Subject: Powered walking frame for the legs, five sets a year

Hello,

We run rehabilitation sessions in day centres, where older people practise standing, rising from a seat and walking straight on level floors. We build and repair our own equipment. We now need a tethered lower-limb walking exoskeleton, powered at both hips, knees and ankles. We would make five a year.

The wearer weighs up to 80 kg, carries his own weight on either foot, keeps his own balance and wears his own trainers. Each hip must give 23.8 N m continuously, and each knee and ankle 29.5 N m. All need 45 N m for a few seconds and 150 degrees a second.

From upright we need:
- hip: 15 degrees back, 100 forward
- knee: 0 to 90 degrees
- ankle: 15 degrees toes up, 20 down
- hip sideways, unpowered: 10 degrees in, 20 out

No joint may be driven beyond what a body allows. With the power off, a helper must be able to move the legs.

One set serves several people: 410 to 470 mm from hip to knee, 390 to 430 mm from knee to ankle, and 330 to 400 mm across the hips. At its widest it must pass a 720 mm doorway. It may weigh 20 kg without the tether.

Supply (24 V), motor drivers and controller stay on our trolley. For each leg the tether ends in a nine-pole 5.08 mm power plug and a 26-pin high-density D-sub. Someone will trip over it, so a 100 N tug must not reach the plugs. The controller needs the angle of every powered joint at switch-on, with the wearer already strapped in, and must know when heel and forefoot are loaded.

Use is indoors and dry. Our technicians refit and repair on site, so a motor has to come off with hand tools.

Regards,
Equipment workshop

## Design

## What the joints must carry

The wearer stands on his own feet, so the frame's legs carry torque, and only the foot plates carry his weight. The peaks size it: 54 N m at the hip and 55 N m at knee and ankle with the motors below. In walking the two hips push opposite ways, and that twist has to cross behind the wearer. At the ankle, 29.5 N m is 214 N at the ball of the foot, 138 mm ahead of the axis.

## Getting the drive past a doorway

| Option | Outward from the link | Width at the widest setting | Result |
|---|---|---|---|
| Motor and gearhead in line with the joint | 30 mm bearing drum + 95 mm drive = 125 mm | at the knee, 2 × (202 + 24 + 125) = 702 mm | 9 mm a side in the doorway; the gearhead carries the full 55 N m |
| Motor along the leg, 2:1 bevel pair | 84 mm | at the hip, whose link lies 12 mm further out, 2 × (214 + 24 + 84) = 644 mm | chosen; the gearhead carries about half |

The motor lies 52 mm outboard of the link. It stands above the knee and ankle and hangs below the hip.

| Joint | Motor | Gearing | Continuous, at 70% efficiency | Peak | Speed |
|---|---|---|---|---|---|
| Hip | 0.17 N m, 6,000 rpm | 100 × 2 | 23.8 N m | 54 N m | 180°/s |
| Knee, ankle | 0.32 N m, 4,500 rpm | 66 × 2 | 29.5 N m | 55 N m | 204°/s |

One module serves all six joints, so five machines need thirty of each common piece.

## Holding the pinion

At peak the teeth push with 55 N m / 27.5 mm = 2.0 kN, or 2.1 kN with the separating force. With the gearhead in this place, a pinion carried only by its 12 mm shaft would overhang 40 mm: 85 N m on 170 mm³ is 500 MPa, before the keyway. So the pinion has a ground 20 mm shank in two needle cups 23 mm apart. The nearer cup takes 2.1 × (12.5 + 23) / 23 = 3.2 kN, against a static rating of about 8 kN.

The wheel sits between two 6003 bearings, 69 mm apart. The outer one takes about 1.2 kN from the mesh, against roughly 3.2 kN. Torque leaves through a 14 mm hexagon; on its inscribed circle, less the screw hole, that is 55,000 / 520 = 106 MPa.

Shims behind both gears set the mesh. Two pins locate the motor bracket on the housing, and a third shim fills the gap to the link.

## One frame for several wearers

Separate bars for each length would mean four pairs for the thigh and three for the shank in 20 mm steps. Each change would also open a joint. Instead two 36 × 12 mm bars overlap, with a U-shaped clamp keying their edges and two M6 screws through both. The thigh sets from 390 to 490 mm and the shank from 380 to 440 mm.

Each bar keeps a solid 14 mm spine between two grooves. Bending at 55 N m is 55,000 / 1,190 = 46 MPa through a screw hole.

## Crossing behind the pelvis

With a belt alone, 54 N m becomes 54 / 0.15 = 360 N dragging at the belt's edges. A bridge joins the hips instead: two bent tubes slide in a rear sleeve, each pinned in one of five holes and pinched by a collar. The hips' inner pads stand 319 to 415 mm apart. A plain hinge above each hip lets the leg swing 15° in and 25° out.

When the wearer rises, both hips push the same way and bend the back plate with up to 108 N m. Two arms of 16 × 6.35 mm would see 108,000 / 215 = 500 MPa. So the plate is 92 mm wide over its whole height: between the heads of its clamp screws that makes 108,000 / 468 = 231 MPa, and 7075-T6 yields at about 500.

## Spreading the knee's push on the shin

The two shin cuffs stay 122 mm apart at every shank length, so 29.5 N m is 240 N on each. On 90 mm of shin, a 40 mm strap would press with about 67 kPa. Cushioned liners 80 mm high halve that at the front of both cuffs and behind the lower one; behind the upper one lies a 60 mm calf cushion. At the 55 N m peak, 450 N still presses with 63 kPa on the liners and 83 kPa on the cushion, so what older skin bears has to be tested.

## Ending the travel and knowing the angle

A brass block between two shoulders ends the travel of every powered joint. At the hip a plain block would let the thigh rise to 120°, and a second stop in front would close on the bare thigh bar, where fingers can be. So the hip's block has an ear 10° wide, which meets its shoulder at 110°, behind the thigh bar and inside the guard. Counting motor turns alone would need a homing move with the wearer inside, so a magnet in each output shaft faces an absolute sensor. A film under the shoe has zones at heel and ball.

## Materials and processes at five machines a year

Nothing here repays a casting tool.

| Pieces | Material | Process, and what it asks |
|---|---|---|
| Housings, drums, brackets, links, hip blocks | 6061-T6 | milled from plate; cutter radii in inside corners; each bearing seat cut in one set-up with the bore or spigot that locates it |
| Output arms, foot plates, pinch collars | 7075-T6 | milled; the arms' hexagons broached |
| Back plate; ankle risers | 7075-T6; 6061-T6 | laser-cut, then drilled |
| Motor flange | 6061-T6 | turned; spigot, pilot and bearing seat in one chucking |
| Bridge tubes, sleeve | 6061-T6 | bent at 90 mm radius; sawn and slit |
| Bevel gears | 16MnCr5 | turned, teeth milled, case-hardened, bores ground |
| Cross shafts, hinge pins | 42CrMo4 | turned and ground; the shafts' hexagons and key seats milled |
| Stops; hinge bushes | brass; phosphor bronze | milled; turned |
| Guards, caps, junction box | PA12 | powder printed |
| Cuff shells | 7075-T6 | laser-cut and rolled |
| Belt and straps; pads; liners | fabric; foam; ABS | cut flat and shaped |

Gearmotors, bearings, keys, locating and width pins, screws, strap loops, hook tape and foot films are bought.

## Cables that follow a moving leg

Each leg has one sleeved harness along the rear edges of the links, with slack at every joint and length setting. It starts at a junction box behind the belt, which takes the tether's plugs. Two nylon jaws grip the tether below them and are screwed to the bridge's clamps, so a tug bypasses the plugs.

## Assembly and repair

Each module is built and its mesh checked through the housing's window opening before the pane goes in. The pelvis is built up with its belt and junction box. Modules join into legs at the overlaps, the cuffs go on, and each leg hangs on one hinge pin. The harness comes last.

To remove a drive, unplug it, free the sensor cable taped to its bracket, and take off any cuff and spacer that cover its link screws. At the hip, a thigh set to 410 mm or less must also be lengthened first. Then undo two M4 screws into the housing and four M5 screws through the link, and lift the drive off its pins. A new gearhead needs the pinion's shims checked again.

## Check against the brief

| Target | Verdict |
|---|---|
| Continuous torque 23.8 / 29.5 N m | to be tested: calculated at an assumed 70% efficiency |
| 45 N m peak; 150°/s | to be tested: 54 N m and 180°/s calculated at the weakest joint |
| Rising from a seat | missed: at peak the belt alone would press with 720 N at its edges |
| Powered travel | met: hip 20° back, 110° forward; ankle 20° up, 25° down; knee 0–100°, straight against its bare stop |
| Sideways travel | met: 15° in, 25° out |
| Mechanical limits | missed: stops fitted at every joint, but still without the speed monitor they need; impact strength to be tested |
| Leg lengths and hip width | met: thigh 390–490 mm and shank 380–440 mm in 20 mm steps; 319–415 mm between the hip joints in 24 mm steps |
| 720 mm doorway | met: 644 mm at the widest setting, with the legs hanging straight |
| 20 kg | to be weighed: my budget was 15.4 kg, but the parts add up to about 18 kg, before the back panel and covers asked for below |
| 80 kg on either foot, in trainers | to be tested |
| 24 V and tether plugs | met: 24 V motors; each leg's board takes the nine-pole plug, at 16 A a pole against 13 A peak, and the 26-pin D-sub |
| 100 N tug | load path provided; to be tested |
| Angles at switch-on; foot contact | sensors provided; to be tested |
| Legs moved without power | no brakes; gearbox drag to be tested |
| Motor off with hand tools | met, once any cuff in the way is off; a new gearhead needs its shims checked |

These weak spots come from my own choices and stay open:

- **Hip torque:** moving the machine's own leg, with a foot and shoe in it, takes an estimated 19 of the 23.8 N m in level walking, so little is left for the wearer. Holding the same load straight out and level takes about 48 N m, for seconds only. Whether that leaves enough help must still be asked of the workshop; more would need a stronger hip motor or a lighter leg.
- **Rising from a seat:** both hips push the same way, and the belt must pass the sum to the trunk. At peak that is 2 × 54 / 0.15 = 720 N at its edges, so a taller back panel with a chest strap must share it; its height has to be worked out, and it adds weight.
- **Bridge collars:** they grip an estimated 56 N m against 54, with the pins behind them. That margin is too thin for an estimate: the slip torque must be measured before release, and the collars widened for a second screw if they fall short.
- **Fingers:** some stop tracks and the side hinges are open and can crush. The fully raised thigh bar also comes within 17 mm of the block on the hip arm, which is too close for a finger. Hands must stay off the joints. Overlapping printed covers must close the tracks, the hinges and this gap at every angle, to be tried over the full travel.
- **Stops:** they have no buffers, so the controller must slow each joint first. An elastic buffer would keep the knee from straightening: to catch the rotor alone over the last 10°, 6 J from 0.1 kg at 23 mm and 4,500 rpm, it pushes back with 2 × 6 / 0.175 = 69 N m, and the drive can hold 29.5. So a monitor apart from the controller must brake any joint that nears its end too fast, and the bare stops must survive a hit at the highest speed it lets through. That speed has to be worked out from how quickly each motor can be braked.
- **Fit:** the pelvis frame has no front-to-back setting. The workshop must still say how much its wearers differ in depth; if it is much, the bridge's side arms need a sliding joint too.

## Not to be worn yet: fingers, joint ends and trunk

The model that follows and the trolley's controls still lack what I ask for above under rising, fingers and stops. All three hold up its release, and so does the slip test of the bridge collars.

design.py (build123d, millimetres) builds the pieces and their assembly, and ends with product, the parts list, where each made piece names the folder of its shop programs. Part 1 of 3:

FILE: design.py
"""Tethered lower-limb exoskeleton: six bevel-gear joint modules, adjustable links, belt and cuffs."""
from collections import defaultdict, namedtuple
from math import acos, atan2, cos, degrees, floor, hypot, pi, radians, sin, tan

from build123d import *


# A joint's pieces have their origin on its axis, in the outer face of the link: X points outward, Z toward the motor.

# Skeleton
THIGH, SHANK = 430, 400
LEG_X = 202
STANCE = {"left": (5, 13), "right": (1, 10.5)}  # hip and knee flexion
HIP_RANGE, KNEE_RANGE, ANKLE_RANGE = (-20, 110), (0, 100), (-25, 20)  # from upright
SIDE_RANGE = (-15, 25)  # passive sideways hinge of the hip

# Shop standards
PITCH = {2.5: 0.45, 3: 0.5, 4: 0.7, 5: 0.8, 6: 1.0}
CLEAR = {2.5: 2.9, 3: 3.4, 4: 4.5, 5: 5.5, 6: 6.6}
SINK = 2.24  # head of an ISO 10642 screw, in diameters
CAP_BORE, CAP_DEPTH = 9.5, 5.5  # counterbore for an M5 cap screw
LEAD_IN, FINE_CORNER_R, CORNER_R, DEEP_CORNER_R = 0.5, 1.7, 4.2, 6.6  # inside corners take the cutter's radius
EDGE_R = 1.5  # where webbing or the wearer bears on an edge

# Link bars
BAR_W, BAR_T, EYE_R, EYE_BORE, EYE_BOLT_R = 36, 12, 33, 42, 27
SPINE_W, GROOVE_W, GROOVE_DEPTH, GROOVE_START, GROOVE_RIB = 14, 9, 10, 99, 7  # a solid spine between two grooves takes the cuffs' twist
NECK_POCKET_W, NECK_POCKET_DEPTH = 28, 9  # between the eye and the motor bracket, which bridges it
EYE_POCKET_W, EYE_POCKET_ARC = 7.5, 46  # between the screws in the eye's far half
ADJUST_STEP, THIGH_CLAMP_Z, SHANK_CLAMP_Z = 20, 225, 220  # the clamp's middle, above the lower joint
CLAMP_W, CLAMP_L, CLAMP_WEB, CLAMP_LEG, CLAMP_PLAY, CLAMP_CHAMFER = 42, 46, 3, 18, 0.15, 1.5
CUFF_SCREW_Y, KNEE_CUFF_Z, TOP_CUFF_Z = 6, 81, 327
TOP_CUFF_SEATS = [TOP_CUFF_Z - k * ADJUST_STEP for k in range(3)]  # the cuff moves down as the thigh is shortened; the bar is solid under all three
HIP_SADDLE_Z, SADDLE_Z, SHIN_SADDLE_Z, SADDLE_X = 160, 140, -125, -7.5  # cable saddles on the rear edges
HIP_BAR_L, KNEE_BAR_L, ANKLE_BAR_L = THIGH - THIGH_CLAMP_Z + CLAMP_L / 2, 333, 290
KNEE_BAR_HOLES, ANKLE_BAR_HOLES = range(175, 296, ADJUST_STEP), range(190, 271, ADJUST_STEP)  # thigh 390 to 490, shank 380 to 440; the lowest screw passes over the rotor
NUT_BLOCK_T, NUT_BLOCK_L, NUT_CUFF_Z, SPACER_T = 9, 34, -5, 12

# Bearings: bore, outside, width
SHAFT_BEARING, PINION_BEARING = (17, 35, 10), (20, 26, 10)  # 6003 with C3 clearance, and HK2010 needle cups
INNER_BEARING_X, OUTER_BEARING_X = -9, 60
SHAFT_SEAT, PINION_SEAT = SHAFT_BEARING[1] - 0.02, PINION_BEARING[1] - 0.03  # N7 and R6, for aluminium
JOURNAL_D, PINION_JOURNAL = SHAFT_BEARING[0] + 0.01, PINION_BEARING[0] - 0.01  # k6, and h6 as the needles' raceway

# Gear housing and bearing drum
MOTOR_X, HOUSING_X, STEP_X, FACE_X = 52, 30, 57, 77
HOUSING_HALF, HOUSING_TOP, HOUSING_CHAMFER = 36, 52, 12
NOSE_R, PLATE_HALF = 22, 33
CAVITY_D, CAVITY_FLOOR_X, THROAT_HALF = 67, 54, 24
PINION_ROOM_X, PINION_ROOM_HALF, PINION_ROOM_Z, SENSOR_BORE = 73, 23, 20, 24
FLANGE_T, FLANGE_SCREWS = 3, [(-27, -27), (27, -27), (-29, 33), (29, 33)]
DRUM_BASE, DRUM_BORE, DRUM_SPIGOT, DRUM_LIP = 10, 63, 2, 2
DRUM_WELL_D, DRUM_WELL_X, DRUM_LAND_R, DRUM_THREAD = 44, 3, 19, 9  # two lands in the well keep the stop screws' holes blind
DRUM_POCKET_D, DRUM_POCKET_ANGLES = 7.5, (24, 113, 135, 157)  # lightening holes under the link's eye
WINDOW, WINDOW_T = [(-20, 24), (20, 24), (26, 47), (-26, 47)], 1.5
CAP_D, CAP_H, CAP_WALL, CAP_SCREW_R, CAP_SEAT = 41, 7, 1.6, 15, 4.5
ANGLE_BOARD_D, BOARD_T = 37, 1.6

# Motor bracket and gearmotor
PLATE_TOP, PLATE_END, PLATE_KINK = 60, 80, 44
UPRIGHT_T, UPRIGHT_HALF, UPRIGHT_TOP, GUSSET_T, GUSSET_END = 8, 22, 100, 4, 38
BRACKET_SCREWS = [(y, z) for z in (69, 91) for y in (-10, 10)]
PLATE_SCREWS, DOWELS, DOWEL_D = [(70, -27), (70, 27)], [(48, -28.5), (48, 28.5)], 4
DOWEL_SEAT, DOWEL_SLIP, DOWEL_L = DOWEL_D - 0.03, DOWEL_D + 0.03, 12
SHIM_T = 0.46  # chosen from 0.3 to 0.61 to fill the gap between the dowelled bracket and the link
GEARHEAD_D, PILOT_D, GEARHEAD_BOLT_R, OUTPUT_D = 50, 32, 20, 12  # gearhead face: pilot 32, four M5 on 40, shaft 12
RING_Z, GEARHEAD_Z, OUTPUT_L, OUTPUT_THREAD = 58, 72, 32, 12
QUILL_D, QUILL_Z, PILOT_DEPTH = 31, 35, 4  # the flange's nose reaches down to the pinion's teeth
FLANGE_HOLES = [(GEARHEAD_BOLT_R * cos(k * pi / 8), GEARHEAD_BOLT_R * sin(k * pi / 8)) for k in range(16)]
GEARHEAD_BOLTS = FLANGE_HOLES[2::4]  # the other holes lighten the flange
Motor = namedtuple("Motor", "gear_l flange_d flange_l stator_l rotor_d rotor_l ratio torque peak rpm amps")  # N m without end, and for seconds
LEG_MOTOR = Motor(50, 58, 6, 11, 54, 28, ratio=66, torque=0.32, peak=0.6, rpm=4500, amps=7)
HIP_MOTOR = Motor(44, 50, 3, 8, 48, 21, ratio=100, torque=0.17, peak=0.39, rpm=6000, amps=5)  # level walking asks 19 N m of its 23.8; a high step or a raised straight leg draws on its peak
EFFICIENCY = 0.7
ROTOR_DISH_D, ROTOR_DISH, ROTOR_HUB_D = 32, 1, 14
SOCKET_R, SOCKET_W, SOCKET_H = 35, 23, 11  # Mini-Fit Plus HCS 2x5 header, 13 A a contact

# Straight bevel pair with stub teeth
# A shim behind each gear sets its mounting distance within 0.05, for a central contact mark and 0.16 of backlash; the pair is run in and stays a set
MODULE, PINION_TEETH, WHEEL_TEETH, PRESSURE_ANGLE = 2, 16, 32, 20
TOOTH_FACE, ADDENDUM, DEDENDUM, THINNING = 10, 1.6, 2.5, 0.08
PINION_SHIM, WHEEL_SHIM, GEAR_SHIM_T = (OUTPUT_D, 18), (SHAFT_BEARING[0], 24), 0.5  # DIN 988, stacked to between 0.1 and 0.9 in steps of 0.05
CONE_DISTANCE = MODULE * hypot(PINION_TEETH, WHEEL_TEETH) / 2
TOE = 1 - TOOTH_FACE / CONE_DISTANCE
PINION_BORE, PINION_FLOOR, PINION_SCREW_Z, KEYWAY_RELIEF_D, KEYWAY_RELIEF = OUTPUT_D + 0.03, 38, 30, 16.2, (41, 44)
WHEEL_HUB_D, WHEEL_FACE, WHEEL_END = 27, 16, 37
PINION_KEY, WHEEL_KEY = (4, 25, 2.5, 1.8), (5, 20, 3.0, 2.3)  # DIN 6885: width, length, depth in shaft and in hub
PINION_KEY_Z, WHEEL_KEY_X, WHEEL_KEY_ANGLES = 54, MOTOR_X - (WHEEL_FACE + WHEEL_END) / 2, (0, 180)

# Cross shaft and output arms
CHEEK_X, CHEEK_T, CHEEK_HUB_R, BOSS_D, RECESS_D, RECESS_DEPTH = -23, 10, 28, 22, 49, 5
HEX_AF, HEX_PRESS, COLLAR_D, SHAFT_END = 14, 0.04, 20, 71  # the warmed arm is drawn onto the hexagon by its end screw
SHAFT_BORE, SHAFT_THREAD_END, SHAFT_SOLID = 13.5, -5, (11, 41)  # solid under the keys
WAIST_D, WAIST = 17.5, (3.5, 12)  # between the collar's two shoulders
SHAFT_START, HEX_END = CHEEK_X + 0.5, INNER_BEARING_X + 0.5
WASHER_D, WASHER_T, PLUG_D, PLUG_HEAD, MAGNET_D, MAGNET_T = 24, 4.5, 15, 3, 6, 2.5
STOP_ANGLE, STOP_HALF, STOP_R, STOP_SPAN = 50, 12, 43, (-20, 12)
STOP_SCREWS_X = (-BAR_T / 2, DRUM_BASE / 2)
STOP_KEY_W, STOP_KEY_Z, STOP_KEY_PLAY = 2 * EYE_R * sin(radians(STOP_HALF)), 28, 0.06  # the block's tongue in the link's eye
GUARD_T, GUARD_RIM, GUARD_GAP, GUARD_SCREWS, JOINT_PAD_T = 1.5, 2, 0.5, [(-19, 0), (19, 0)], 6
SHIN_TOP, SHIN_FOOT, SHIN_CUFF_Z, KNEE_CLAMP_WEB = -44, -82, -63, 9
SHIN_POCKET_D = 21  # between the four screws, in both faces of the joint
SHIN_SCREWS = [(y, SHIN_CUFF_Z + z) for z in (-11, 11) for y in (-11, 11)]

# Hip blocks, from the hip axis, upright
HINGE_X, HINGE_Z, HINGE_PIN_D, HINGE_STOP = -7, 76, 10, 14
BLOCK_X, BLOCK_HALF, BLOCK_TOP, LOWER_BLOCK_Z = (-26, 12), 25, 122, 46
TONGUE_HALF, TONGUE_T, BUSH_D, BUSH_L, BUSH_FLANGE, FORK_PLAY, FORK_TOP = 15, 22, 13, 10, 1, 0.1, 92
BLOCK_BOLT_Y, BLOCK_BOLT_Z, BLOCK_BOLT_BORE, BLOCK_BOLT_SINK = 11, 107, 11, 5
BLOCK_SEAM_W, BLOCK_SEAM_DEPTH = 1.6, 0.5
BELT_PLATE_T, BELT_PLATE_W, BELT_PLATE_Z, BELT_SPOT = 8, 44, (92, 180), 1
BELT_SCREWS = [(y, z) for z in (138, 166) for y in (-12, 12)]
BELT_POCKETS = [(0, 123), (0, 152)]  # they lighten the plate, against the belt

# Belt, bridge and junction box
BELT_HALF = LEG_X + BAR_T + BLOCK_X[0] - BELT_PLATE_T
BELT_W, BELT_T, BELT_Z, BELT_DIP, BELT_RADII, BELT_LAND = 150, 3, 154, 18, (156, 68), 4
BELT_FLAT = BELT_HALF - (BELT_RADII[0] + BELT_LAND) * sin(pi / 4) - BELT_RADII[1] * (1 - cos(pi / 4))
BELT_DEPTH = BELT_PLATE_W / 2 + (BELT_RADII[1] + BELT_LAND) * sin(pi / 4) + BELT_RADII[0] * (1 - cos(pi / 4))
BAND_W, BAND_Z, WEBBING_T, SHELL_T, PAD_T = 50, 136, 1.5, 3.42, 5
BELT_JOG_R, BELT_TONGUE, BAND_TAIL = 12, 12, 15  # the belt's right end slides under its left; the girth closes from 1070 to 880
BACKING_W, BACKING_L, BACKING_T, HIP_PAD_T, HIP_PAD_W, HIP_PAD_R, BACK_PLATE_T = 38, 42, 6, 10, 110, 30, 6.35
WIDTH_STEP, WIDTH_STEPS = 12, range(-2, 3)  # each half of the pelvis slides in or out: 319 to 415 between the hip joints' pads
BRIDGE_D, BRIDGE_WALL, BRIDGE_R, BRIDGE_SOCKET, BRIDGE_BORE = 22.225, 2, 90, 46, 22.35  # two tubes, bonded and cross-bolted in the hip blocks
BRIDGE_END_X, WIDTH_PIN_X, WIDTH_PIN_D, WIDTH_HOLE = 25, 50, 5, 5.1
PIPE_D, PIPE_WALL, PIPE_HALF, PIPE_SLIT, PIPE_SLIT_L = 25.4, 1.5, 92, 3.2, 20  # the sleeve is the 1 inch tube that telescopes over 7/8
PINCH_D, PINCH_W, PINCH_SLIT, PINCH_EARS, PINCH_SCREW_Y = 35, 10, 3.5, (-14, 14), 17  # deep ears keep the screw close to the sleeve
BRIDGE_CLAMP_X, BRIDGE_CLAMP_W, BRIDGE_CLAMP_HALF, BRIDGE_CLAMP_WEB, BRIDGE_SCREW_Z = 14, 11, 23, 6, 18
JAW_L, JAW_T, JAW_W, JAW_GROOVES = 68, 9, 14, [(5, 7), (25, 12)]  # places and sizes, 1 under the tether's signal and motor cables
LUMBAR_T, BACK_PLATE_HALF = 2.5, [(46, 81), (46, 194)]
BACK_PLATE_Y = BELT_DEPTH + LUMBAR_T
BRIDGE_X, BRIDGE_Y = LEG_X + BAR_T + HINGE_X, BACK_PLATE_Y + BACK_PLATE_T + PIPE_D / 2
LUMBAR_SCREWS = [(x, z) for z in (136, 186) for x in (-38, 38)]
BOX_L, BOX_W, BOX_H, BOX_WALL, BOX_Z, BOSS_TOP = 122, 108, 24.5, 2, 186, 7.5
BOX_SCREWS = [(x, y) for y in (13, 35) for x in (-38, 38)]
LEG_BOARD_L, LEG_BOARD_W, LEG_BOARD_X = 56, 102, 30
LEG_BOARD_HOLES = [(x, y) for y in (-47, 47) for x in (-23, 9)]
POWER_Y, SIGNAL_Y, TETHER_X = 20.5, -28.5, -10  # the middles of the plugs on the leg board
DSUB_HOLES = [(TETHER_X, SIGNAL_Y + s * 33.3 / 2) for s in (-1, 1)]  # jack posts of a D-sub shell, size DA
POWER_WINDOW, SIGNAL_WINDOW, TETHER_WINDOW = 58, 42, 18

# Foot, from the ankle axis
FOOT_BAR_TOP, FOOT_BAR_T, FOOT_BAR_X, FOOT_BAR_Y, FOOT_X = -68, 8, (CHEEK_X, 80), 30, -74
STIRRUP_BLOCK_H, STIRRUP_END = 18, 10
STIRRUP_SCREWS = [(x, y) for x in (-9, 4) for y in (-10, 10)]  # tapped right through, beside the cheek: the same M5x50 holds by 18, 18 or 10 with one, two or three risers
RISERS, RISER_T, RISER_NOTCH, TREAD_T = 2, 7.94, 26, 4  # one, two or three risers put the axis 83, 91 or 99 above the underside of the shoe
FOOT_T, FOOT_SKIN = 8, 2.5
SOLE_Z = FOOT_BAR_TOP - FOOT_BAR_T - RISERS * RISER_T - FOOT_T
HIP_HEIGHT = TREAD_T - SOLE_Z + max(THIGH * cos(radians(h)) + SHANK * cos(radians(k - h)) for h, k in STANCE.values())
FOOT_W, HEEL_W, FOOT_Y, ARCH_Y, FOOT_CORNER_R = 96, 78, (-156, 70), (-122, 32), 20  # under the shoe, with no tread under its arch
FOOT_WINDOWS = [[(-43, -122), (-3, -122), (15, -50), (-43, -76)], [(13, -122), (43, -122), (43, -24)], [(-43, -67), (13, -41), (31, 26), (-37, 26)]]
FOOT_POCKETS = [[(-43, -128), (-43, -141), (-33, -151), (33, -151), (43, -141), (43, -128)], [(-36, 37), (42, 37), (42, 52), (28, 65), (-26, 65), (-35, 55)]]  # under the treads
INSTEP_Y, INSTEP_W, INSTEP_H, INSTEP_R = -66, 40, 98, 55  # drawn let out; the girth closes from 365 to 310
EAR_X, EAR_L, SLOT_W, SLOT_L = 58, 56, 4.5, 46  # each end of the binding goes round a bar of the plate
HEEL_STRAP_W, HEEL_STRAP_Z, HEEL_STRAP_RISE, HEEL_STRAP_R, HEEL_STRAP_ANGLE = 25, 24, 18, 40, 10
FILM_T, FILM_W, FILM_ZONE_D, FILM_FORK_X, HEEL_Y, BALL_Y, COVER_T = 0.4, 8, 24, 42, 44, -138, 1  # the film lies flush in the plate, under rubber
FILM_SOCKET, FILM_SOCKET_X = (8, 11, 5), STIRRUP_END - FOOT_X  # JST PH; it stands on the plate's lug, inside the lowest riser

# Cuffs: radius, strap width, degrees that the shell and the closing tab reach round the back and the front, lift at the back
Cuff = namedtuple("Cuff", "r width shell_back shell_front tab_back tab_front lift")
CUFF_FLAT, LOOP_WIRE, LOOP_SPAN, FOLD_R, SEAM_L, SEAM_GAP = 24, 3, 14, 3, 30, 0.1
BELT_LOOP_ANGLE, INSTEP_LOOP_ANGLE, INSTEP_TAIL, INSTEP_LAP = 10, 45, 60, 25
SHELL_HOLES = [(0.45, 0.6), (1.1, 0.4)]  # distance from each tip and diameter, in strap widths
CUFFS = {"Upper thigh": Cuff(86, 50, 65, 30, 30, 95, 0), "Mid thigh": Cuff(73, 40, 65, 60, 75, 60, 0), "Lower thigh": Cuff(64, 40, 0, 60, 0, 90, 30),
         "Upper shin": Cuff(58, 40, 0, 90, 0, 85, -48), "Lower shin": Cuff(55, 40, 65, 90, 110, 60, 0)}
LINERS = {"Upper shin": (-1,), "Lower shin": (-1, 1)}  # cushioned plates in front (-1) and behind (1) spread the knee's torque and keep the loops off the bone
LINER_T, LINER_W, LINER_START, LINER_ARC, LINER_DROP, CALF_W, CALF_ARC = 2, 80, 20, 130, 10, 60, 150

# Pins of the leg board's and the angle board's sockets
AXES, ANGLE_NETS, SOLE_NETS = ("HIP", "KNEE", "ANKLE"), ["+5V", "GND", "ANGLE", "SCREEN"], ["SOLE_FEED", "HEEL", "BALL", "SCREEN"]
PHASE_NETS = [f"{axis}_{phase}" for axis in AXES for phase in "UVW"]
SIGNAL_NETS = [net for axis in AXES for net in ("+5V", "GND", f"{axis}_H1", f"{axis}_H2", f"{axis}_H3", "SCREEN", "+5V", "GND", f"{axis}_ANGLE", "SCREEN")] + SOLE_NETS


# Features

def across(x):
    """The plane square to the joint axis at x, facing outward."""
    return Plane.YZ.offset(x)


def aimed(at, way):
    """A place whose Z points along way."""
    return Plane(origin=at, z_dir=way).location


def rim(r, angle):
    """(y, z) at radius r, angle degrees from +Z toward +Y."""
    return r * sin(radians(angle)), r * cos(radians(angle))


def mirrored(half):
    """A symmetric outline from its right half, given from the bottom up."""
    return half + [(-u, v) for u, v in reversed(half) if u]


def on_face(x, points, way):
    return [aimed((x, y, z), (way, 0, 0)) for y, z in points]


def on_top(z, points, way=1):
    return [aimed((x, y, z), (0, 0, way)) for x, y in points]


DOWN, UP = (Align.CENTER, Align.CENTER, Align.MAX), (Align.CENTER, Align.CENTER, Align.MIN)


def drill(mouths, d, depth, lead_in=0.0):
    with Locations(*mouths):
        Cylinder(d / 2, depth, align=DOWN, mode=Mode.SUBTRACT)
        if lead_in:
            Cone(d / 2, d / 2 + lead_in, lead_in, align=DOWN, mode=Mode.SUBTRACT)


def tap_blind(mouths, d, depth):
    drill(mouths, d, depth)
    drill(mouths, d - PITCH[d], depth + 2.5 * PITCH[d])


def counterbore(mouths, depth):
    drill(mouths, CLEAR[5], depth)
    drill(mouths, CAP_BORE, CAP_DEPTH)


def countersink(mouths, d, depth):
    drill(mouths, CLEAR[d], depth, (SINK * d - CLEAR[d]) / 2)


Profile = namedtuple("Profile", "outside inside")  # (diameter, z) from the low end up


def half_section(profile):
    inside = profile.inside or [(0, profile.outside[0][1]), (0, profile.outside[-1][1])]
    with BuildSketch(Plane.XZ) as section:
        Polygon(*dict.fromkeys((d / 2, z) for d, z in profile.outside + inside[::-1]), align=None)
    return section.sketch


def turned(profile):
    with BuildPart() as piece:
        revolve(half_section(profile), Axis.Z)
    return piece.part


def pin_of(d, z0, z1, c=LEAD_IN):
    return [(d - 2 * c, z0), (d, z0 + c), (d, z1 - c), (d - 2 * c, z1)]


def bore_of(d, z0, z1, c=LEAD_IN):
    return [(d + 2 * c, z0), (d, z0 + c), (d, z1 - c), (d + 2 * c, z1)] if c else [(d, z0), (d, z1)]


# Joint module

def housing_outline(x):
    h, c = HOUSING_HALF, HOUSING_CHAMFER
    with BuildSketch(across(x)) as outline:
        Polygon(*mirrored([(h - c, -h), (h, c - h), (h, c), (PLATE_HALF, HOUSING_TOP)]), align=None)
    return outline.sketch


def window_outline(plane, grow):
    with BuildSketch(plane) as outline:
        Polygon(*WINDOW, align=None)
        fillet(outline.vertices(), CORNER_R + 1)
        if grow:
            offset(amount=grow)
    return outline.sketch


CAP_SCREWS = [(0, -CAP_SCREW_R), (0, CAP_SCREW_R)]
EYE_SCREWS = [rim(EYE_BOLT_R, a) for a in range(0, 360, 90)]


def stop_holes(x, r=EYE_R):
    """Mouths for the stop block's screw, on both sides so that one piece suits either leg."""
    return [aimed((x, *rim(r, a)), (0, *rim(1, a))) for a in (-STOP_ANGLE, STOP_ANGLE)]


def stop_key(play, angles=(0,)):
    with BuildSketch(across(-BAR_T)) as key:
        with Locations(*[Rot(0, 0, a) * Pos(0, STOP_KEY_Z) for a in angles]):
            RectangleRounded(STOP_KEY_W + play, EYE_R - STOP_KEY_Z + FINE_CORNER_R, FINE_CORNER_R, align=(Align.CENTER, Align.MIN))
    return key.sketch


def make_gear_housing():
    with BuildPart() as housing:
        extrude(housing_outline(HOUSING_X), STEP_X - HOUSING_X)
        with BuildSketch(across(STEP_X)):
            with BuildLine():
                y, z = rim(NOSE_R, 102)
                Polyline((y, z), (PLATE_HALF, HOUSING_TOP), (-PLATE_HALF, HOUSING_TOP), (-y, z))
                ThreePointArc((-y, z), (0, -NOSE_R), (y, z))
            make_face()
        extrude(amount=FACE_X - STEP_X)
        drill(on_face(HOUSING_X, [(0, 0)], -1), CAVITY_D, CAVITY_FLOOR_X - HOUSING_X)
        with BuildSketch(across(HOUSING_X)):
            Rectangle(2 * THROAT_HALF, HOUSING_TOP, align=(Align.CENTER, Align.MIN))
        extrude(amount=CAVITY_FLOOR_X - HOUSING_X, mode=Mode.SUBTRACT)
        with BuildSketch(across(HOUSING_X)), Locations((0, PINION_ROOM_Z)):
            RectangleRounded(2 * PINION_ROOM_HALF, HOUSING_TOP, DEEP_CORNER_R, align=(Align.CENTER, Align.MIN))
        extrude(amount=PINION_ROOM_X - HOUSING_X, mode=Mode.SUBTRACT)
        drill(on_face(CAVITY_FLOOR_X, [(0, 0)], -1), SHAFT_SEAT, OUTER_BEARING_X + SHAFT_BEARING[2] - CAVITY_FLOOR_X, LEAD_IN)
        drill(on_face(FACE_X, [(0, 0)], 1), SENSOR_BORE, FACE_X - OUTER_BEARING_X)
        extrude(window_outline(across(FACE_X), 0), -WINDOW_T, mode=Mode.SUBTRACT)
        with BuildSketch(across(FACE_X)), Locations((0, (WINDOW[0][1] + WINDOW[2][1]) / 2)):
            RectangleRounded(34, 16, CORNER_R)  # the mesh is checked and greased here before the pane goes in
        extrude(amount=PINION_ROOM_X - FACE_X, mode=Mode.SUBTRACT)
        tap_blind(on_face(HOUSING_X, FLANGE_SCREWS, -1), 4, 11)
        drill(on_face(HOUSING_X, FLANGE_SCREWS[:2], -1), 4 - PITCH[4], STEP_X - HOUSING_X)  # these two come out beside the nose
        drill(on_face(FACE_X, CAP_SCREWS, 1), 2.5, FACE_X - OUTER_BEARING_X)
        tap_blind(on_top(HOUSING_TOP, PLATE_SCREWS), 4, 10)
        drill(on_top(HOUSING_TOP, DOWELS), DOWEL_SEAT, 7)
        drill(on_top(HOUSING_TOP, DOWELS), DOWEL_D - 0.2, 8)
        with Locations(*on_top(HOUSING_TOP - 8, DOWELS)):
            Cone(0, DOWEL_D / 2 - 0.1, 1.15, align=DOWN, mode=Mode.SUBTRACT)
    return housing.part


def make_bearing_drum():
    start, end = INNER_BEARING_X - DRUM_LIP, HOUSING_X + DRUM_SPIGOT
    with BuildPart() as drum:
        for d, x0, x1 in ((EYE_BORE - 0.04, start, 0), (2 * EYE_R, 0, HOUSING_X), (CAVITY_D - 0.04, HOUSING_X, end)):
            with BuildSketch(across(x0)):
                Circle(d / 2)
            extrude(amount=x1 - x0)
        rims = drum.edges().filter_by(GeomType.CIRCLE).sort_by(Axis.X)
        chamfer([rims[0], rims[-1]], LEAD_IN)
        extrude(housing_outline(HOUSING_X - FLANGE_T), FLANGE_T)
        drill(on_face(end, [(0, 0)], 1), DRUM_BORE, end - DRUM_BASE)
        with BuildSketch(across(DRUM_WELL_X)) as well:
            Circle(DRUM_WELL_D / 2)
            with Locations(*[Rot(0, 0, a) * Pos(0, DRUM_LAND_R) for a in (-STOP_ANGLE, STOP_ANGLE)]):
                Rectangle(DRUM_WELL_D, DRUM_LAND_R, align=(Align.CENTER, Align.MIN), mode=Mode.SUBTRACT)
            fillet([v for v in well.vertices() if v.Y > 1], DEEP_CORNER_R)
        extrude(amount=DRUM_BASE - DRUM_WELL_X, mode=Mode.SUBTRACT)
        drill(on_face(DRUM_WELL_X, [(0, 0)], 1), SHAFT_SEAT, DRUM_WELL_X - INNER_BEARING_X, LEAD_IN)
        drill(on_face(start, [(0, 0)], -1), 30, DRUM_LIP)
        drill(on_face(0, EYE_SCREWS, -1), 5, DRUM_BASE)
        drill(on_face(HOUSING_X, FLANGE_SCREWS, 1), CLEAR[4], FLANGE_T)
        tap_blind(stop_holes(STOP_SCREWS_X[1]), 5, DRUM_THREAD)
        drill(on_face(0, [rim(EYE_BOLT_R, s * a) for a in DRUM_POCKET_ANGLES for s in (-1, 1)], -1), DRUM_POCKET_D, DRUM_BASE)
    return drum.part


def make_motor_bracket():
    lean = (PLATE_HALF - UPRIGHT_HALF) / PLATE_KINK
    with BuildPart() as bracket:
        with BuildSketch(Plane.XY.offset(HOUSING_TOP)) as plan:
            half = [(PLATE_END, PLATE_HALF), (PLATE_KINK, PLATE_HALF), (SHIM_T, UPRIGHT_HALF)]
            Polygon(*half, *[(x, -y) for x, y in reversed(half)], align=None)
            fillet(plan.vertices().group_by(Axis.X)[-1], 3)
        extrude(amount=UPRIGHT_TOP - HOUSING_TOP)
        with BuildSketch(Plane.XY.offset(PLATE_TOP)) as between:
            half = [(x, UPRIGHT_HALF - GUSSET_T + lean * x) for x in (PLATE_END, UPRIGHT_T)]
            Polygon(*half, *[(x, -y) for x, y in reversed(half)], align=None)
            fillet(between.vertices().group_by(Axis.X)[0], DEEP_CORNER_R)
        extrude(amount=UPRIGHT_TOP - PLATE_TOP, mode=Mode.SUBTRACT)
        with BuildSketch(Plane.XZ):
            Polygon((UPRIGHT_T, UPRIGHT_TOP), (GUSSET_END, PLATE_TOP), (PLATE_END, PLATE_TOP), (PLATE_END, UPRIGHT_TOP), align=None)
        extrude(amount=PLATE_HALF, both=True, mode=Mode.SUBTRACT)
        drill(on_top(PLATE_TOP, [(MOTOR_X, 0)]), GEARHEAD_D, PLATE_TOP - RING_Z)
        drill(on_top(RING_Z, [(MOTOR_X, 0)]), QUILL_D + 0.4, RING_Z - HOUSING_TOP)
        drill(on_top(HOUSING_TOP, [(MOTOR_X + x, y) for x, y in GEARHEAD_BOLTS], -1), CLEAR[5], RING_Z - HOUSING_TOP)
        drill(on_top(PLATE_TOP, PLATE_SCREWS), CLEAR[4], PLATE_TOP - HOUSING_TOP)
        drill(on_top(PLATE_TOP, DOWELS), DOWEL_SLIP, PLATE_TOP - HOUSING_TOP)
        with BuildSketch(Plane.XY.offset(HOUSING_TOP)), Locations((14, 0)):
            RectangleRounded(20, 38, CORNER_R)  # lightening pocket
        extrude(amount=5, mode=Mode.SUBTRACT)
        with BuildSketch(across(SHIM_T)), Locations((0, (PLATE_TOP + UPRIGHT_TOP) / 2)):  # lightening pocket between the screws, under the shim
            SlotOverall(BAR_W - 1, 12)
            SlotOverall(BAR_W - 1, 10, rotation=90)
        extrude(amount=5.5, mode=Mode.SUBTRACT)
        drill(on_face(0, BRACKET_SCREWS, -1), 5, UPRIGHT_T)
    return bracket.part


def make_bracket_shim():
    with BuildPart() as shim:
        with BuildSketch(), Locations((0, (HOUSING_TOP + UPRIGHT_TOP) / 2)):
            RectangleRounded(BAR_W, UPRIGHT_TOP - HOUSING_TOP, 2)
        extrude(amount=SHIM_T)
        drill(on_top(SHIM_T, BRACKET_SCREWS), CLEAR[5], SHIM_T)
    return shim.part


RING_L, SHOULDER_Z = GEARHEAD_Z - RING_Z, GEARHEAD_Z - PILOT_DEPTH
PINION_END = SHOULDER_Z - GEAR_SHIM_T
MOTOR_FLANGE = Profile(pin_of(QUILL_D, QUILL_Z - RING_Z, 0)[:2] + [(QUILL_D, 0)] + pin_of(GEARHEAD_D - 0.04, 0, RING_L),
                       bore_of(PINION_SEAT, QUILL_Z - RING_Z, RING_L - PILOT_DEPTH) + [(PILOT_D, RING_L - PILOT_DEPTH)] + bore_of(PILOT_D, 0, RING_L)[2:])


def make_motor_flange():
    """Carries the pinion in two needle cups 23 apart; the gearhead's shaft takes only its torque and thrust."""
    with BuildPart() as flange:
        revolve(half_section(MOTOR_FLANGE), Axis.Z)
        drill(on_top(RING_L, FLANGE_HOLES), CLEAR[5], RING_L)
    return flange.part


def pitch_angle(teeth):
    return atan2(teeth, PINION_TEETH + WHEEL_TEETH - teeth)


def on_cone(teeth, along, height):
    """(diameter, z from the apex) at a share of the cone distance, and a height over the pitch cone as measured at the heel."""
    a = pitch_angle(teeth)
    return 2 * along * (CONE_DISTANCE * sin(a) + height * cos(a)), along * (CONE_DISTANCE * cos(a) - height * sin(a))


def tooth_gap(teeth, along):
    """The section of one tooth gap: involute flanks on the back cone, and a round root."""
    a, alpha = pitch_angle(teeth), radians(PRESSURE_ANGLE)
    pitch_r, flank = CONE_DISTANCE * tan(a), []
    for k in range(7):
        r = pitch_r - ADDENDUM + k * (2 * ADDENDUM + 0.6) / 6
        roll = acos(min(pitch_r * cos(alpha) / r, 1))
        half = (pi * MODULE / 2 + THINNING) / (2 * pitch_r) - (tan(alpha) - alpha) + tan(roll) - roll
        flank.append((along * (r * cos(half) - pitch_r), along * r * sin(half)))
    other = [(h, -w) for h, w in flank]
    ray = Vector(sin(a), 0, cos(a))
    with BuildSketch(Plane(ray * along * CONE_DISTANCE, x_dir=(cos(a), 0, -sin(a)), z_dir=ray)) as gap:
        with BuildLine():
            Spline(*flank)
            Line(flank[-1], other[-1])
            Spline(*other[::-1])
            ThreePointArc(other[0], (-along * DEDENDUM, 0), flank[0])
        make_face()
    return gap.sketch


def bevel_gear(blank, teeth, bore, key, key_start=0, key_angles=(0,)):
    with BuildPart() as gap:
        loft([tooth_gap(teeth, 0.6), tooth_gap(teeth, 1.05)], ruled=True)
    with BuildPart() as gear:
        revolve(half_section(blank), Axis.Z)
        with PolarLocations(0, teeth, start_angle=180 / teeth):
            add(gap.part, mode=Mode.SUBTRACT)
        with Locations(*[Pos(0, 0, key_start) * Rot(0, 0, a) for a in key_angles]):
            Box(bore / 2 + key[3], key[0], GEARHEAD_Z, align=(Align.MIN, Align.CENTER, Align.MIN), mode=Mode.SUBTRACT)
    return gear.part


PINION_TOE, PINION_HEEL = on_cone(PINION_TEETH, TOE, ADDENDUM), on_cone(PINION_TEETH, 1, -4)
PINION = Profile([PINION_TOE, on_cone(PINION_TEETH, 1, ADDENDUM), PINION_HEEL, (PINION_JOURNAL + 1.6, PINION_HEEL[1]), (PINION_JOURNAL, PINION_HEEL[1] + 0.8)]
                 + pin_of(PINION_JOURNAL, 0, PINION_END)[2:],
                 [(8, PINION_TOE[1]), (8, PINION_SCREW_Z), (CLEAR[4], PINION_SCREW_Z), (CLEAR[4], PINION_FLOOR), (PINION_BORE, PINION_FLOOR)]
                 + bore_of(PINION_BORE, 0, PINION_END)[2:])
WHEEL_TOE, WHEEL_HEEL = on_cone(WHEEL_TEETH, TOE, ADDENDUM), on_cone(WHEEL_TEETH, 1, -4.5)
WHEEL = Profile([WHEEL_TOE, on_cone(WHEEL_TEETH, 1, ADDENDUM), WHEEL_HEEL, (WHEEL_HUB_D + 1.6, WHEEL_HEEL[1]), (WHEEL_HUB_D, WHEEL_HEEL[1] + 0.8)]
                + pin_of(WHEEL_HUB_D, 0, WHEEL_END)[2:],
                [WHEEL_TOE, (43, WHEEL_FACE)] + bore_of(SHAFT_BEARING[0], WHEEL_FACE, WHEEL_END))


def make_bevel_pinion():
    """The bore ends behind the teeth, whose rim stays whole; the keyway runs out into a relief."""
    with BuildPart() as pinion:
        add(bevel_gear(PINION, PINION_TEETH, OUTPUT_D, PINION_KEY, key_start=KEYWAY_RELIEF[1]))
        drill(on_top(KEYWAY_RELIEF[1], [(0, 0)]), KEYWAY_RELIEF_D, KEYWAY_RELIEF[1] - KEYWAY_RELIEF[0])
    return pinion.part


def make_bevel_wheel():
    return bevel_gear(WHEEL, WHEEL_TEETH, SHAFT_BEARING[0], WHEEL_KEY, key_angles=WHEEL_KEY_ANGLES)


COLLAR, DRILL_POINT = (INNER_BEARING_X + SHAFT_BEARING[2], MOTOR_X - WHEEL_END - GEAR_SHIM_T), tan(radians(20)) / 2
CROSS_SHAFT = Profile(pin_of(JOURNAL_D - 1, SHAFT_START, 0, 1.3)[:2] + pin_of(JOURNAL_D, HEX_END, 0)[:2]
                      + [(JOURNAL_D, COLLAR[0]), (COLLAR_D, COLLAR[0]), (COLLAR_D, COLLAR[1]), (JOURNAL_D, COLLAR[1])] + pin_of(JOURNAL_D, 0, SHAFT_END)[2:],
                      [(6, SHAFT_START), (6, SHAFT_THREAD_END), (5, SHAFT_THREAD_END), (5, SHAFT_SOLID[0]), (0, SHAFT_SOLID[0] + 5 * DRILL_POINT),
                       (0, SHAFT_SOLID[1] - SHAFT_BORE * DRILL_POINT), (SHAFT_BORE, SHAFT_SOLID[1]), (SHAFT_BORE, SHAFT_END)])


def keyseat(d, key, z):
    with BuildSketch(Plane((d / 2 - key[2], 0, z), x_dir=(0, 0, 1), z_dir=(1, 0, 0))) as seat:
        SlotOverall(key[1], key[0])
    return seat.sketch


def make_cross_shaft():
    with BuildPart() as shaft:
        revolve(half_section(CROSS_SHAFT), Axis.Z)
        revolve(half_section(Profile(bore_of(COLLAR_D, *WAIST, 0), bore_of(WAIST_D, *WAIST, 0))), Axis.Z, mode=Mode.SUBTRACT)
        with BuildSketch(Plane.XY.offset(SHAFT_START)):
            Circle(COLLAR_D / 2)
            RegularPolygon((HEX_AF + HEX_PRESS) / 2, 6, major_radius=False, rotation=30, mode=Mode.SUBTRACT)
        extrude(amount=HEX_END - SHAFT_START, mode=Mode.SUBTRACT)
        for angle in WHEEL_KEY_ANGLES:
            extrude(keyseat(JOURNAL_D, WHEEL_KEY, WHEEL_KEY_X).rotate(Axis.Z, angle), WHEEL_KEY[2], mode=Mode.SUBTRACT)
    return shaft.part


SLEEVE_L = OUTER_BEARING_X - MOTOR_X + WHEEL_FACE  # faced to take up the shaft's end float
SHAFT_SPACER = Profile(pin_of(21, 0, SLEEVE_L, 0.3), bore_of(SHAFT_BEARING[0] + 0.1, 0, SLEEVE_L, 0.3))
END_WASHER = Profile(pin_of(WASHER_D, 0, WASHER_T), [(CLEAR[6], 0), (CLEAR[6], WASHER_T - (SINK * 6 - CLEAR[6]) / 2), (SINK * 6, WASHER_T)])
MAGNET_PLUG = Profile(pin_of(SHAFT_BORE - 0.06, -8, 0)[:2] + [(SHAFT_BORE - 0.06, 0), (PLUG_D, 0)] + pin_of(PLUG_D, 0, PLUG_HEAD)[2:],
                      [(0, -8), (0, PLUG_HEAD - MAGNET_T), (MAGNET_D + 0.1, PLUG_HEAD - MAGNET_T), (MAGNET_D + 0.1, PLUG_HEAD)])


def make_shaft_spacer():
    return turned(SHAFT_SPACER)


def make_end_washer():
    return turned(END_WASHER)


def make_magnet_plug():
    return turned(MAGNET_PLUG)


def make_gear_window():
    with BuildPart() as pane:
        extrude(window_outline(Plane.XY, -0.3), WINDOW_T)
    return pane.part


def make_angle_board():
    with BuildPart() as board:
        Cylinder(ANGLE_BOARD_D / 2, BOARD_T, align=UP)
        drill(on_top(BOARD_T, CAP_SCREWS), 2.7, BOARD_T)
    return board.part


def make_sensor_cap():
    with BuildPart() as cap:
        Cylinder(CAP_D / 2, CAP_H, align=UP)
        chamfer(cap.edges().sort_by(Axis.Z)[-1], 1)
        Cylinder(CAP_D / 2 - CAP_WALL, CAP_H - CAP_WALL, align=UP, mode=Mode.SUBTRACT)
        with BuildSketch(Plane.XY.offset(BOARD_T)):  # posts that press the board down
            with Locations(*CAP_SCREWS):
                Circle(4.5)
        extrude(amount=CAP_H - CAP_WALL - BOARD_T)
        drill(on_top(CAP_H, CAP_SCREWS), CLEAR[2.5], CAP_H)
        drill(on_top(CAP_H, CAP_SCREWS), 5.4, CAP_H - CAP_SEAT)
        with Locations((CAP_D / 2, 0)):
            Box(10, 11, CAP_H - CAP_WALL, align=UP, mode=Mode.SUBTRACT)  # way for the plug
    return cap.part


def stop_wedge(turn=0):
    with BuildSketch(across(STOP_SPAN[0])) as wedge:
        Polygon(*mirrored([(0, 0), rim(2 * STOP_R, STOP_HALF)]), rotation=-turn, align=None)
        Circle(STOP_R, mode=Mode.INTERSECT)
        Circle(EYE_R, mode=Mode.SUBTRACT)
    return wedge.sketch


def make_stop_block(side=0):
    """The hip's block, one for each side, has an ear behind the thigh bar that ends the travel forward."""
    with BuildPart() as block:
        extrude(stop_wedge(), STOP_SPAN[1] - STOP_SPAN[0])
        if side:
            extrude(stop_wedge(side * (2 * STOP_ANGLE - sum(HIP_RANGE))), CHEEK_X + CHEEK_T - STOP_SPAN[0])
        extrude(stop_key(0), BAR_T)
        counterbore(on_top(STOP_R, [(x, 0) for x in STOP_SCREWS_X]), STOP_R - STOP_KEY_Z)
    return block.part


# Output arms: the stop block travels between the shoulders of the cheek

HIP_SHOULDER, KNEE_SHOULDER, ANKLE_SHOULDER = (STOP_ANGLE + STOP_HALF + a for a in (-HIP_RANGE[0], -KNEE_RANGE[0], ANKLE_RANGE[1]))


def cheek_outline(shoulder, lower, horn, sweep):
    with BuildSketch(across(CHEEK_X)) as outline:
        Circle(CHEEK_HUB_R)
        Polygon(*[(y + sweep * (z <= lower[1][1]), z) for y, z in mirrored(lower + [rim(STOP_R, shoulder), (0, 0)])], align=None)
        if horn:
            Polygon(*mirrored([(0, 0), rim(STOP_R, horn)]), align=None)
        fillet([v for v in outline.vertices() if v.Y > lower[0][1]], CORNER_R)
    return outline.sketch


def cheek(shoulder, lower, block_top, block_end, horn=0, sweep=0):
    """A cheek on a hexagon, with a block that reaches outward under the drum."""
    half, bottom = lower[0]
    with BuildPart() as arm:
        extrude(cheek_outline(shoulder, lower, horn, sweep), CHEEK_T)
        drill(on_face(CHEEK_X + CHEEK_T, [(0, 0)], 1), RECESS_D, RECESS_DEPTH)
        with BuildSketch(across(CHEEK_X)):
            Circle(BOSS_D / 2)
        extrude(amount=INNER_BEARING_X - CHEEK_X)
        with BuildSketch(across(CHEEK_X)), Locations((sweep, bottom)):
            Rectangle(2 * half, block_top - bottom, align=(Align.CENTER, Align.MIN))
        extrude(amount=block_end - CHEEK_X)
        with BuildSketch(across(CHEEK_X)):
            RegularPolygon(HEX_AF / 2, 6, major_radius=False)
        extrude(amount=INNER_BEARING_X - CHEEK_X, mode=Mode.SUBTRACT)
        drill(on_face(CHEEK_X, GUARD_SCREWS, -1), 3, CHEEK_T - RECESS_DEPTH)
    return arm.part


def cuff_holes(z):
    return [(-CUFF_SCREW_Y, z), (CUFF_SCREW_Y, z)]


def make_knee_arm():
    with BuildPart() as arm:
        add(cheek(KNEE_SHOULDER, [(BAR_W / 2, SHIN_FOOT), (BAR_W / 2, -54), (28, -42)], SHIN_TOP, 0))
        with BuildSketch(across(CHEEK_X + CHEEK_T)), Locations((0, -35)):
            RectangleRounded(46, 12, CORNER_R)  # lightening pocket
        extrude(amount=-RECESS_DEPTH, mode=Mode.SUBTRACT)
        drill(on_face(0, [(0, SHIN_CUFF_Z)], 1), SHIN_POCKET_D, 9)
        tap_blind(on_face(0, SHIN_SCREWS, 1), 5, 12)
        tap_blind(on_face(CHEEK_X, cuff_holes(SHIN_CUFF_Z), -1), 4, 10)
    return arm.part


HINGE_MOUTH = aimed((HINGE_X, TONGUE_HALF, -HINGE_Z), (0, 1, 0))


def make_hip_arm():
    with BuildPart() as arm:
        add(cheek(HIP_SHOULDER, [(BLOCK_HALF, HINGE_STOP - HINGE_Z), (BLOCK_HALF, -28), (42, -6)], -LOWER_BLOCK_Z, BLOCK_X[1]))
        with BuildSketch(across(CHEEK_X + CHEEK_T)), Locations((0, -36)):
            RectangleRounded(38, 14, CORNER_R)  # lightening pocket
        extrude(amount=-RECESS_DEPTH, mode=Mode.SUBTRACT)
        with Locations((HINGE_X, 0, HINGE_STOP - HINGE_Z)):
            Box(TONGUE_T, 2 * TONGUE_HALF, HINGE_STOP + TONGUE_T / 2, align=DOWN)
        drill([HINGE_MOUTH], BUSH_D, 2 * TONGUE_HALF)
    return arm.part


def stirrup_holes(side):
    return on_top(FOOT_BAR_TOP, [(x, y + side * FOOT_BAR_Y) for x, y in STIRRUP_SCREWS], -1)


def make_stirrup(side):
    with BuildPart() as arm:
        add(cheek(ANKLE_SHOULDER, [(BAR_W / 2, FOOT_BAR_TOP), (BAR_W / 2, -48), (42, -12)], FOOT_BAR_TOP + STIRRUP_BLOCK_H, STIRRUP_END,
                  horn=STOP_ANGLE - STOP_HALF + ANKLE_RANGE[0], sweep=side * FOOT_BAR_Y))
        with BuildSketch(across(CHEEK_X + CHEEK_T)), Locations((side * FOOT_BAR_Y, -36)):
            RectangleRounded(22, 22, CORNER_R)  # lightening pocket
        extrude(amount=-RECESS_DEPTH, mode=Mode.SUBTRACT)
        drill(stirrup_holes(side), 5, STIRRUP_BLOCK_H)
    return arm.part


def make_guard(shoulder):
    """Closes the stop block's track toward the wearer and round its rim, from shoulder to shoulder."""
    r = STOP_R + GUARD_GAP
    with BuildPart() as guard:
        with BuildSketch(Plane.XZ.rotated((0, 0, 90 - shoulder))):
            Polygon((0, 0), (r + GUARD_RIM, 0), (r + GUARD_RIM, GUARD_T + CHEEK_T + GUARD_GAP), (r, GUARD_T + CHEEK_T + GUARD_GAP), (r, GUARD_T), (0, GUARD_T), align=None)
        revolve(axis=Axis.Z, revolution_arc=2 * shoulder)
        Cylinder(CHEEK_HUB_R, GUARD_T, align=UP)
        drill(on_top(GUARD_T, [(0, 0)]), WASHER_D + GUARD_GAP, GUARD_T)
        drill(on_top(GUARD_T, GUARD_SCREWS), CLEAR[3], GUARD_T)
    return guard.part


def make_joint_pad():
    with BuildPart() as pad:
        with BuildSketch():
            Circle(CHEEK_HUB_R)
            Circle(WASHER_D / 2 + 1, mode=Mode.SUBTRACT)
            SlotCenterPoint((0, 0), GUARD_SCREWS[1], 7, mode=Mode.SUBTRACT)
        extrude(amount=JOINT_PAD_T)
    return pad.part

# Links

def grooves(x, z0, rib, z1):
    """Either side of the spine from z0 to z1, broken by a rib for the cable saddle's screw."""
    with BuildSketch(across(x)) as outline:
        for start, end in ((z0, rib - GROOVE_RIB / 2), (rib + GROOVE_RIB / 2, z1)):
            with Locations((0, (start + end) / 2)), GridLocations(SPINE_W + GROOVE_W, 0, 2, 1):
                SlotOverall(end - start, GROOVE_W, rotation=90)
    return outline.sketch


def clamp_holes(z):
    return [(0, z - ADJUST_STEP / 2), (0, z + ADJUST_STEP / 2)]


def saddle_holes(x, z):
    return [aimed((x, s * BAR_W / 2, z), (0, s, 0)) for s in (-1, 1)]


def eye_bar(length, groove_end, holes, cuffs=(), saddle_z=SADDLE_Z):
    with BuildPart() as bar:
        with BuildSketch(across(-BAR_T)) as outline:
            Circle(EYE_R)
            Rectangle(BAR_W, length, align=(Align.CENTER, Align.MIN))
            fillet([v for v in outline.vertices() if v.Y > 1], CORNER_R)
        extrude(amount=BAR_T)
        extrude(grooves(-BAR_T, GROOVE_START, saddle_z, groove_end), GROOVE_DEPTH, mode=Mode.SUBTRACT)
        with BuildSketch(across(-BAR_T)), Locations((0, PLATE_TOP)):
            RectangleRounded(NECK_POCKET_W, PLATE_TOP - EYE_R - 3, CORNER_R, align=(Align.CENTER, Align.MAX))
        extrude(amount=NECK_POCKET_DEPTH, mode=Mode.SUBTRACT)
        with BuildSketch(across(-BAR_T)):
            for middle in (225, 315):
                SlotArc(Edge.make_circle(EYE_BOLT_R, start_angle=middle - EYE_POCKET_ARC / 2, end_angle=middle + EYE_POCKET_ARC / 2), EYE_POCKET_W)
        extrude(amount=GROOVE_DEPTH, mode=Mode.SUBTRACT)
        drill(on_face(0, [(0, 0)], 1), EYE_BORE, BAR_T, LEAD_IN)
        counterbore(on_face(-BAR_T, EYE_SCREWS + BRACKET_SCREWS, -1), BAR_T)
        drill(on_face(0, holes, 1), CLEAR[6], BAR_T)
        for z in cuffs:
            drill(on_face(0, cuff_holes(z), 1), 4, BAR_T)
        extrude(stop_key(STOP_KEY_PLAY, (-STOP_ANGLE, STOP_ANGLE)), BAR_T, mode=Mode.SUBTRACT)
        drill(stop_holes(STOP_SCREWS_X[0]), 5, 14)
        tap_blind(saddle_holes(SADDLE_X, saddle_z), 3, 6)
    return bar.part


def make_upper_thigh_bar():
    return eye_bar(HIP_BAR_L, HIP_BAR_L - GROOVE_RIB / 2, clamp_holes(THIGH - THIGH_CLAMP_Z), saddle_z=HIP_SADDLE_Z)


def make_lower_thigh_bar():
    return eye_bar(KNEE_BAR_L, TOP_CUFF_SEATS[-1] - CUFFS["Upper thigh"].width / 2, [(0, z) for z in KNEE_BAR_HOLES], (KNEE_CUFF_Z, *TOP_CUFF_SEATS))


def make_lower_shank_bar():
    return eye_bar(ANKLE_BAR_L, ANKLE_BAR_L - GROOVE_RIB / 2, [(0, z) for z in ANKLE_BAR_HOLES])


def make_upper_shank_bar():
    end = SHANK_CLAMP_Z - SHANK - CLAMP_L / 2
    with BuildPart() as bar:
        with BuildSketch(across(0)), Locations((0, (SHIN_TOP + end) / 2)):
            RectangleRounded(BAR_W, SHIN_TOP - end, CORNER_R)
        extrude(amount=BAR_T)
        extrude(grooves(0, end + GROOVE_RIB / 2, SHIN_SADDLE_Z, SHIN_FOOT - 2), GROOVE_DEPTH, mode=Mode.SUBTRACT)
        drill(on_face(0, [(0, SHIN_CUFF_Z)], -1), SHIN_POCKET_D, GROOVE_DEPTH)
        drill(on_face(BAR_T, SHIN_SCREWS, 1), CLEAR[5], BAR_T)
        drill(on_face(BAR_T, clamp_holes(SHANK_CLAMP_Z - SHANK), 1), CLEAR[6], BAR_T)
        tap_blind(saddle_holes(SADDLE_X + BAR_T, SHIN_SADDLE_Z), 3, 6)
    return bar.part


def saddle_section(web, leg):
    """A U that keys two stacked bars by their edges."""
    with BuildSketch() as section:
        with Locations((-leg, 0)):
            Rectangle(leg + web, CLAMP_W, align=(Align.MIN, Align.CENTER))
            Rectangle(leg, BAR_W + CLAMP_PLAY, align=(Align.MIN, Align.CENTER), mode=Mode.SUBTRACT)
    return section.sketch


def make_link_clamp():
    with BuildPart() as clamp:
        extrude(saddle_section(CLAMP_WEB, CLAMP_LEG), CLAMP_L / 2, both=True)
        chamfer(clamp.faces().sort_by(Axis.X)[-1].edges(), CLAMP_CHAMFER)
        drill(on_face(CLAMP_WEB, clamp_holes(0), 1), CLEAR[6], CLAMP_WEB)
    return clamp.part


def make_knee_clamp():
    with BuildPart() as clamp:
        extrude(saddle_section(KNEE_CLAMP_WEB, CLAMP_LEG), (SHIN_TOP - SHIN_FOOT) / 2, both=True)
        counterbore(on_face(KNEE_CLAMP_WEB, [(y, z - SHIN_CUFF_Z) for y, z in SHIN_SCREWS], 1), KNEE_CLAMP_WEB)
    return clamp.part


def make_nut_block():
    """Lies on the bar's spine, takes the clamp's screws and carries a cuff."""
    with BuildPart() as block:
        with BuildSketch(across(0)):
            RectangleRounded(CUFF_FLAT, NUT_BLOCK_L, CORNER_R)
        extrude(amount=-NUT_BLOCK_T)
        drill(on_face(0, clamp_holes(0), 1), 6, NUT_BLOCK_T)
        drill(on_face(0, cuff_holes(NUT_CUFF_Z), 1), 4, NUT_BLOCK_T)
    return block.part


def make_cuff_spacer():
    with BuildPart() as spacer:
        with BuildSketch(across(0)):
            RectangleRounded(CUFF_FLAT, NUT_BLOCK_L, CORNER_R)
        extrude(amount=-SPACER_T)
        drill(on_face(0, cuff_holes(0), 1), CLEAR[4], SPACER_T)
    return spacer.part


# Pelvis

BLOCK_BOLTS = [(-BLOCK_BOLT_Y, BLOCK_BOLT_Z), (BLOCK_BOLT_Y, BLOCK_BOLT_Z)]


def make_hip_block(side):
    """A fork whose two slanted flats end the sideways swing, with a socket for the bridge in its rear face."""
    inward, outward = map(radians, SIDE_RANGE)
    flat = lambda x, a: (x, HINGE_Z - (HINGE_STOP - (x - HINGE_X) * sin(a)) / cos(a))
    ridge = HINGE_X + HINGE_STOP * sin((inward + outward) / 2) / cos((outward - inward) / 2)
    with BuildPart() as block:
        with BuildSketch(Plane.XZ) as outline:
            Polygon(flat(BLOCK_X[0], inward), flat(ridge, inward), flat(BLOCK_X[1], outward), (BLOCK_X[1], BLOCK_TOP), (BLOCK_X[0], BLOCK_TOP), align=None)
            fillet(outline.vertices().sort_by(Axis.Y)[0], 20)
        extrude(amount=BLOCK_HALF, both=True)
        with Locations((HINGE_X, 0, FORK_TOP)):
            Box(2 * BLOCK_HALF, 2 * (TONGUE_HALF + BUSH_FLANGE + FORK_PLAY), FORK_TOP, align=DOWN, mode=Mode.SUBTRACT)
        drill([aimed((HINGE_X, s * BLOCK_HALF, HINGE_Z), (0, s, 0)) for s in (-1, 1)], HINGE_PIN_D, BLOCK_HALF, LEAD_IN)
        drill(on_face(BLOCK_X[1], BLOCK_BOLTS, 1), CLEAR[6], BLOCK_X[1] - BLOCK_X[0])
        drill(on_face(BLOCK_X[1], BLOCK_BOLTS, 1), BLOCK_BOLT_BORE, BLOCK_BOLT_SINK)
        with Locations((BLOCK_X[1], 0, BLOCK_BOLT_Z)):
            Box(2 * BLOCK_SEAM_DEPTH, 2 * BLOCK_HALF, BLOCK_SEAM_W, mode=Mode.SUBTRACT)
        drill([aimed((HINGE_X, side * BLOCK_HALF, BLOCK_BOLT_Z), (0, side, 0))], BRIDGE_BORE, BRIDGE_SOCKET, LEAD_IN)
    return block.part


CLIP_GROOVE = (2 * BLOCK_HALF + 0.2, 2 * BLOCK_HALF + 1.3)  # for a DIN 6799 clip of 8
HINGE_PIN_L, HINGE_PIN_BORE = 2 * BLOCK_HALF + 3.5, 5.5
HINGE_PIN = Profile(pin_of(14, -2, 0)[:2] + [(14, 0), (HINGE_PIN_D - 0.04, 0)] + pin_of(HINGE_PIN_D - 0.04, 0, HINGE_PIN_L)[2:], bore_of(HINGE_PIN_BORE, -2, HINGE_PIN_L, 0))
HINGE_BUSH = Profile([(18, -BUSH_FLANGE), (18, 0), (BUSH_D + 0.04, 0)] + pin_of(BUSH_D + 0.04, 0, BUSH_L)[2:], bore_of(HINGE_PIN_D + 0.04, -BUSH_FLANGE, BUSH_L, 0.3))  # pressing closes the bore to size


def make_hinge_pin():
    with BuildPart() as pin:
        revolve(half_section(HINGE_PIN), Axis.Z)
        revolve(half_section(Profile(bore_of(12, *CLIP_GROOVE, 0), bore_of(8, *CLIP_GROOVE, 0))), Axis.Z, mode=Mode.SUBTRACT)
    return pin.part


def make_hinge_bush():
    return turned(HINGE_BUSH)


def make_belt_plate():
    with BuildPart() as plate:
        with BuildSketch(across(0)), Locations((0, sum(BELT_PLATE_Z) / 2)):
            RectangleRounded(BELT_PLATE_W, BELT_PLATE_Z[1] - BELT_PLATE_Z[0], CORNER_R)
        extrude(amount=BELT_PLATE_T)
        with BuildSketch(across(0)), Locations(*BELT_POCKETS):
            RectangleRounded(BELT_PLATE_W - 10, 16, CORNER_R)
        extrude(amount=5.5, mode=Mode.SUBTRACT)
        drill(on_face(BELT_PLATE_T, BLOCK_BOLTS, 1), 6, BELT_PLATE_T)
        drill(on_face(BELT_PLATE_T, BELT_SCREWS, 1), CLEAR[5], BELT_PLATE_T)
        drill(on_face(BELT_PLATE_T, BELT_SCREWS, 1), 10.5, BELT_SPOT)
    return plate.part


def make_backing_plate():
    """The nut plate inside the belt, under the hip pad."""
    with BuildPart() as plate:
        with BuildSketch(), Locations((0, (BELT_SCREWS[0][1] + BELT_SCREWS[-1][1]) / 2)):
            RectangleRounded(BACKING_W, BACKING_L, 7)
            Circle(11, mode=Mode.SUBTRACT)
        extrude(amount=BACKING_T)
        fillet(plate.faces().sort_by(Axis.Z)[-1].outer_wire().edges(), EDGE_R)
        drill(on_top(BACKING_T, BELT_SCREWS), 5, BACKING_T)
    return plate.part


BRIDGE_START, BRIDGE_CLAMP_BACK = BLOCK_HALF - BRIDGE_SOCKET, PIPE_D / 2 + BRIDGE_CLAMP_WEB
BRIDGE_SCREWS = [(x, BLOCK_BOLT_Z + z) for x in (-BRIDGE_CLAMP_X, BRIDGE_CLAMP_X) for z in (-BRIDGE_SCREW_Z, BRIDGE_SCREW_Z)]
BRIDGE_CLAMP_MOUTHS = ([aimed((0, -PIPE_D / 2, z), (0, -1, 0)) for z in (-BRIDGE_SCREW_Z, BRIDGE_SCREW_Z)]
                       + [aimed((0, BRIDGE_CLAMP_BACK, -BRIDGE_SCREW_Z), (0, 1, 0))])
WIDTH_HOLES = [(s * (WIDTH_PIN_X + k * WIDTH_STEP), 0) for s in (-1, 1) for k in WIDTH_STEPS]
PINCH_MOUTHS = [aimed((0, PINCH_SCREW_Y, z), (0, 0, z)) for z in PINCH_EARS]
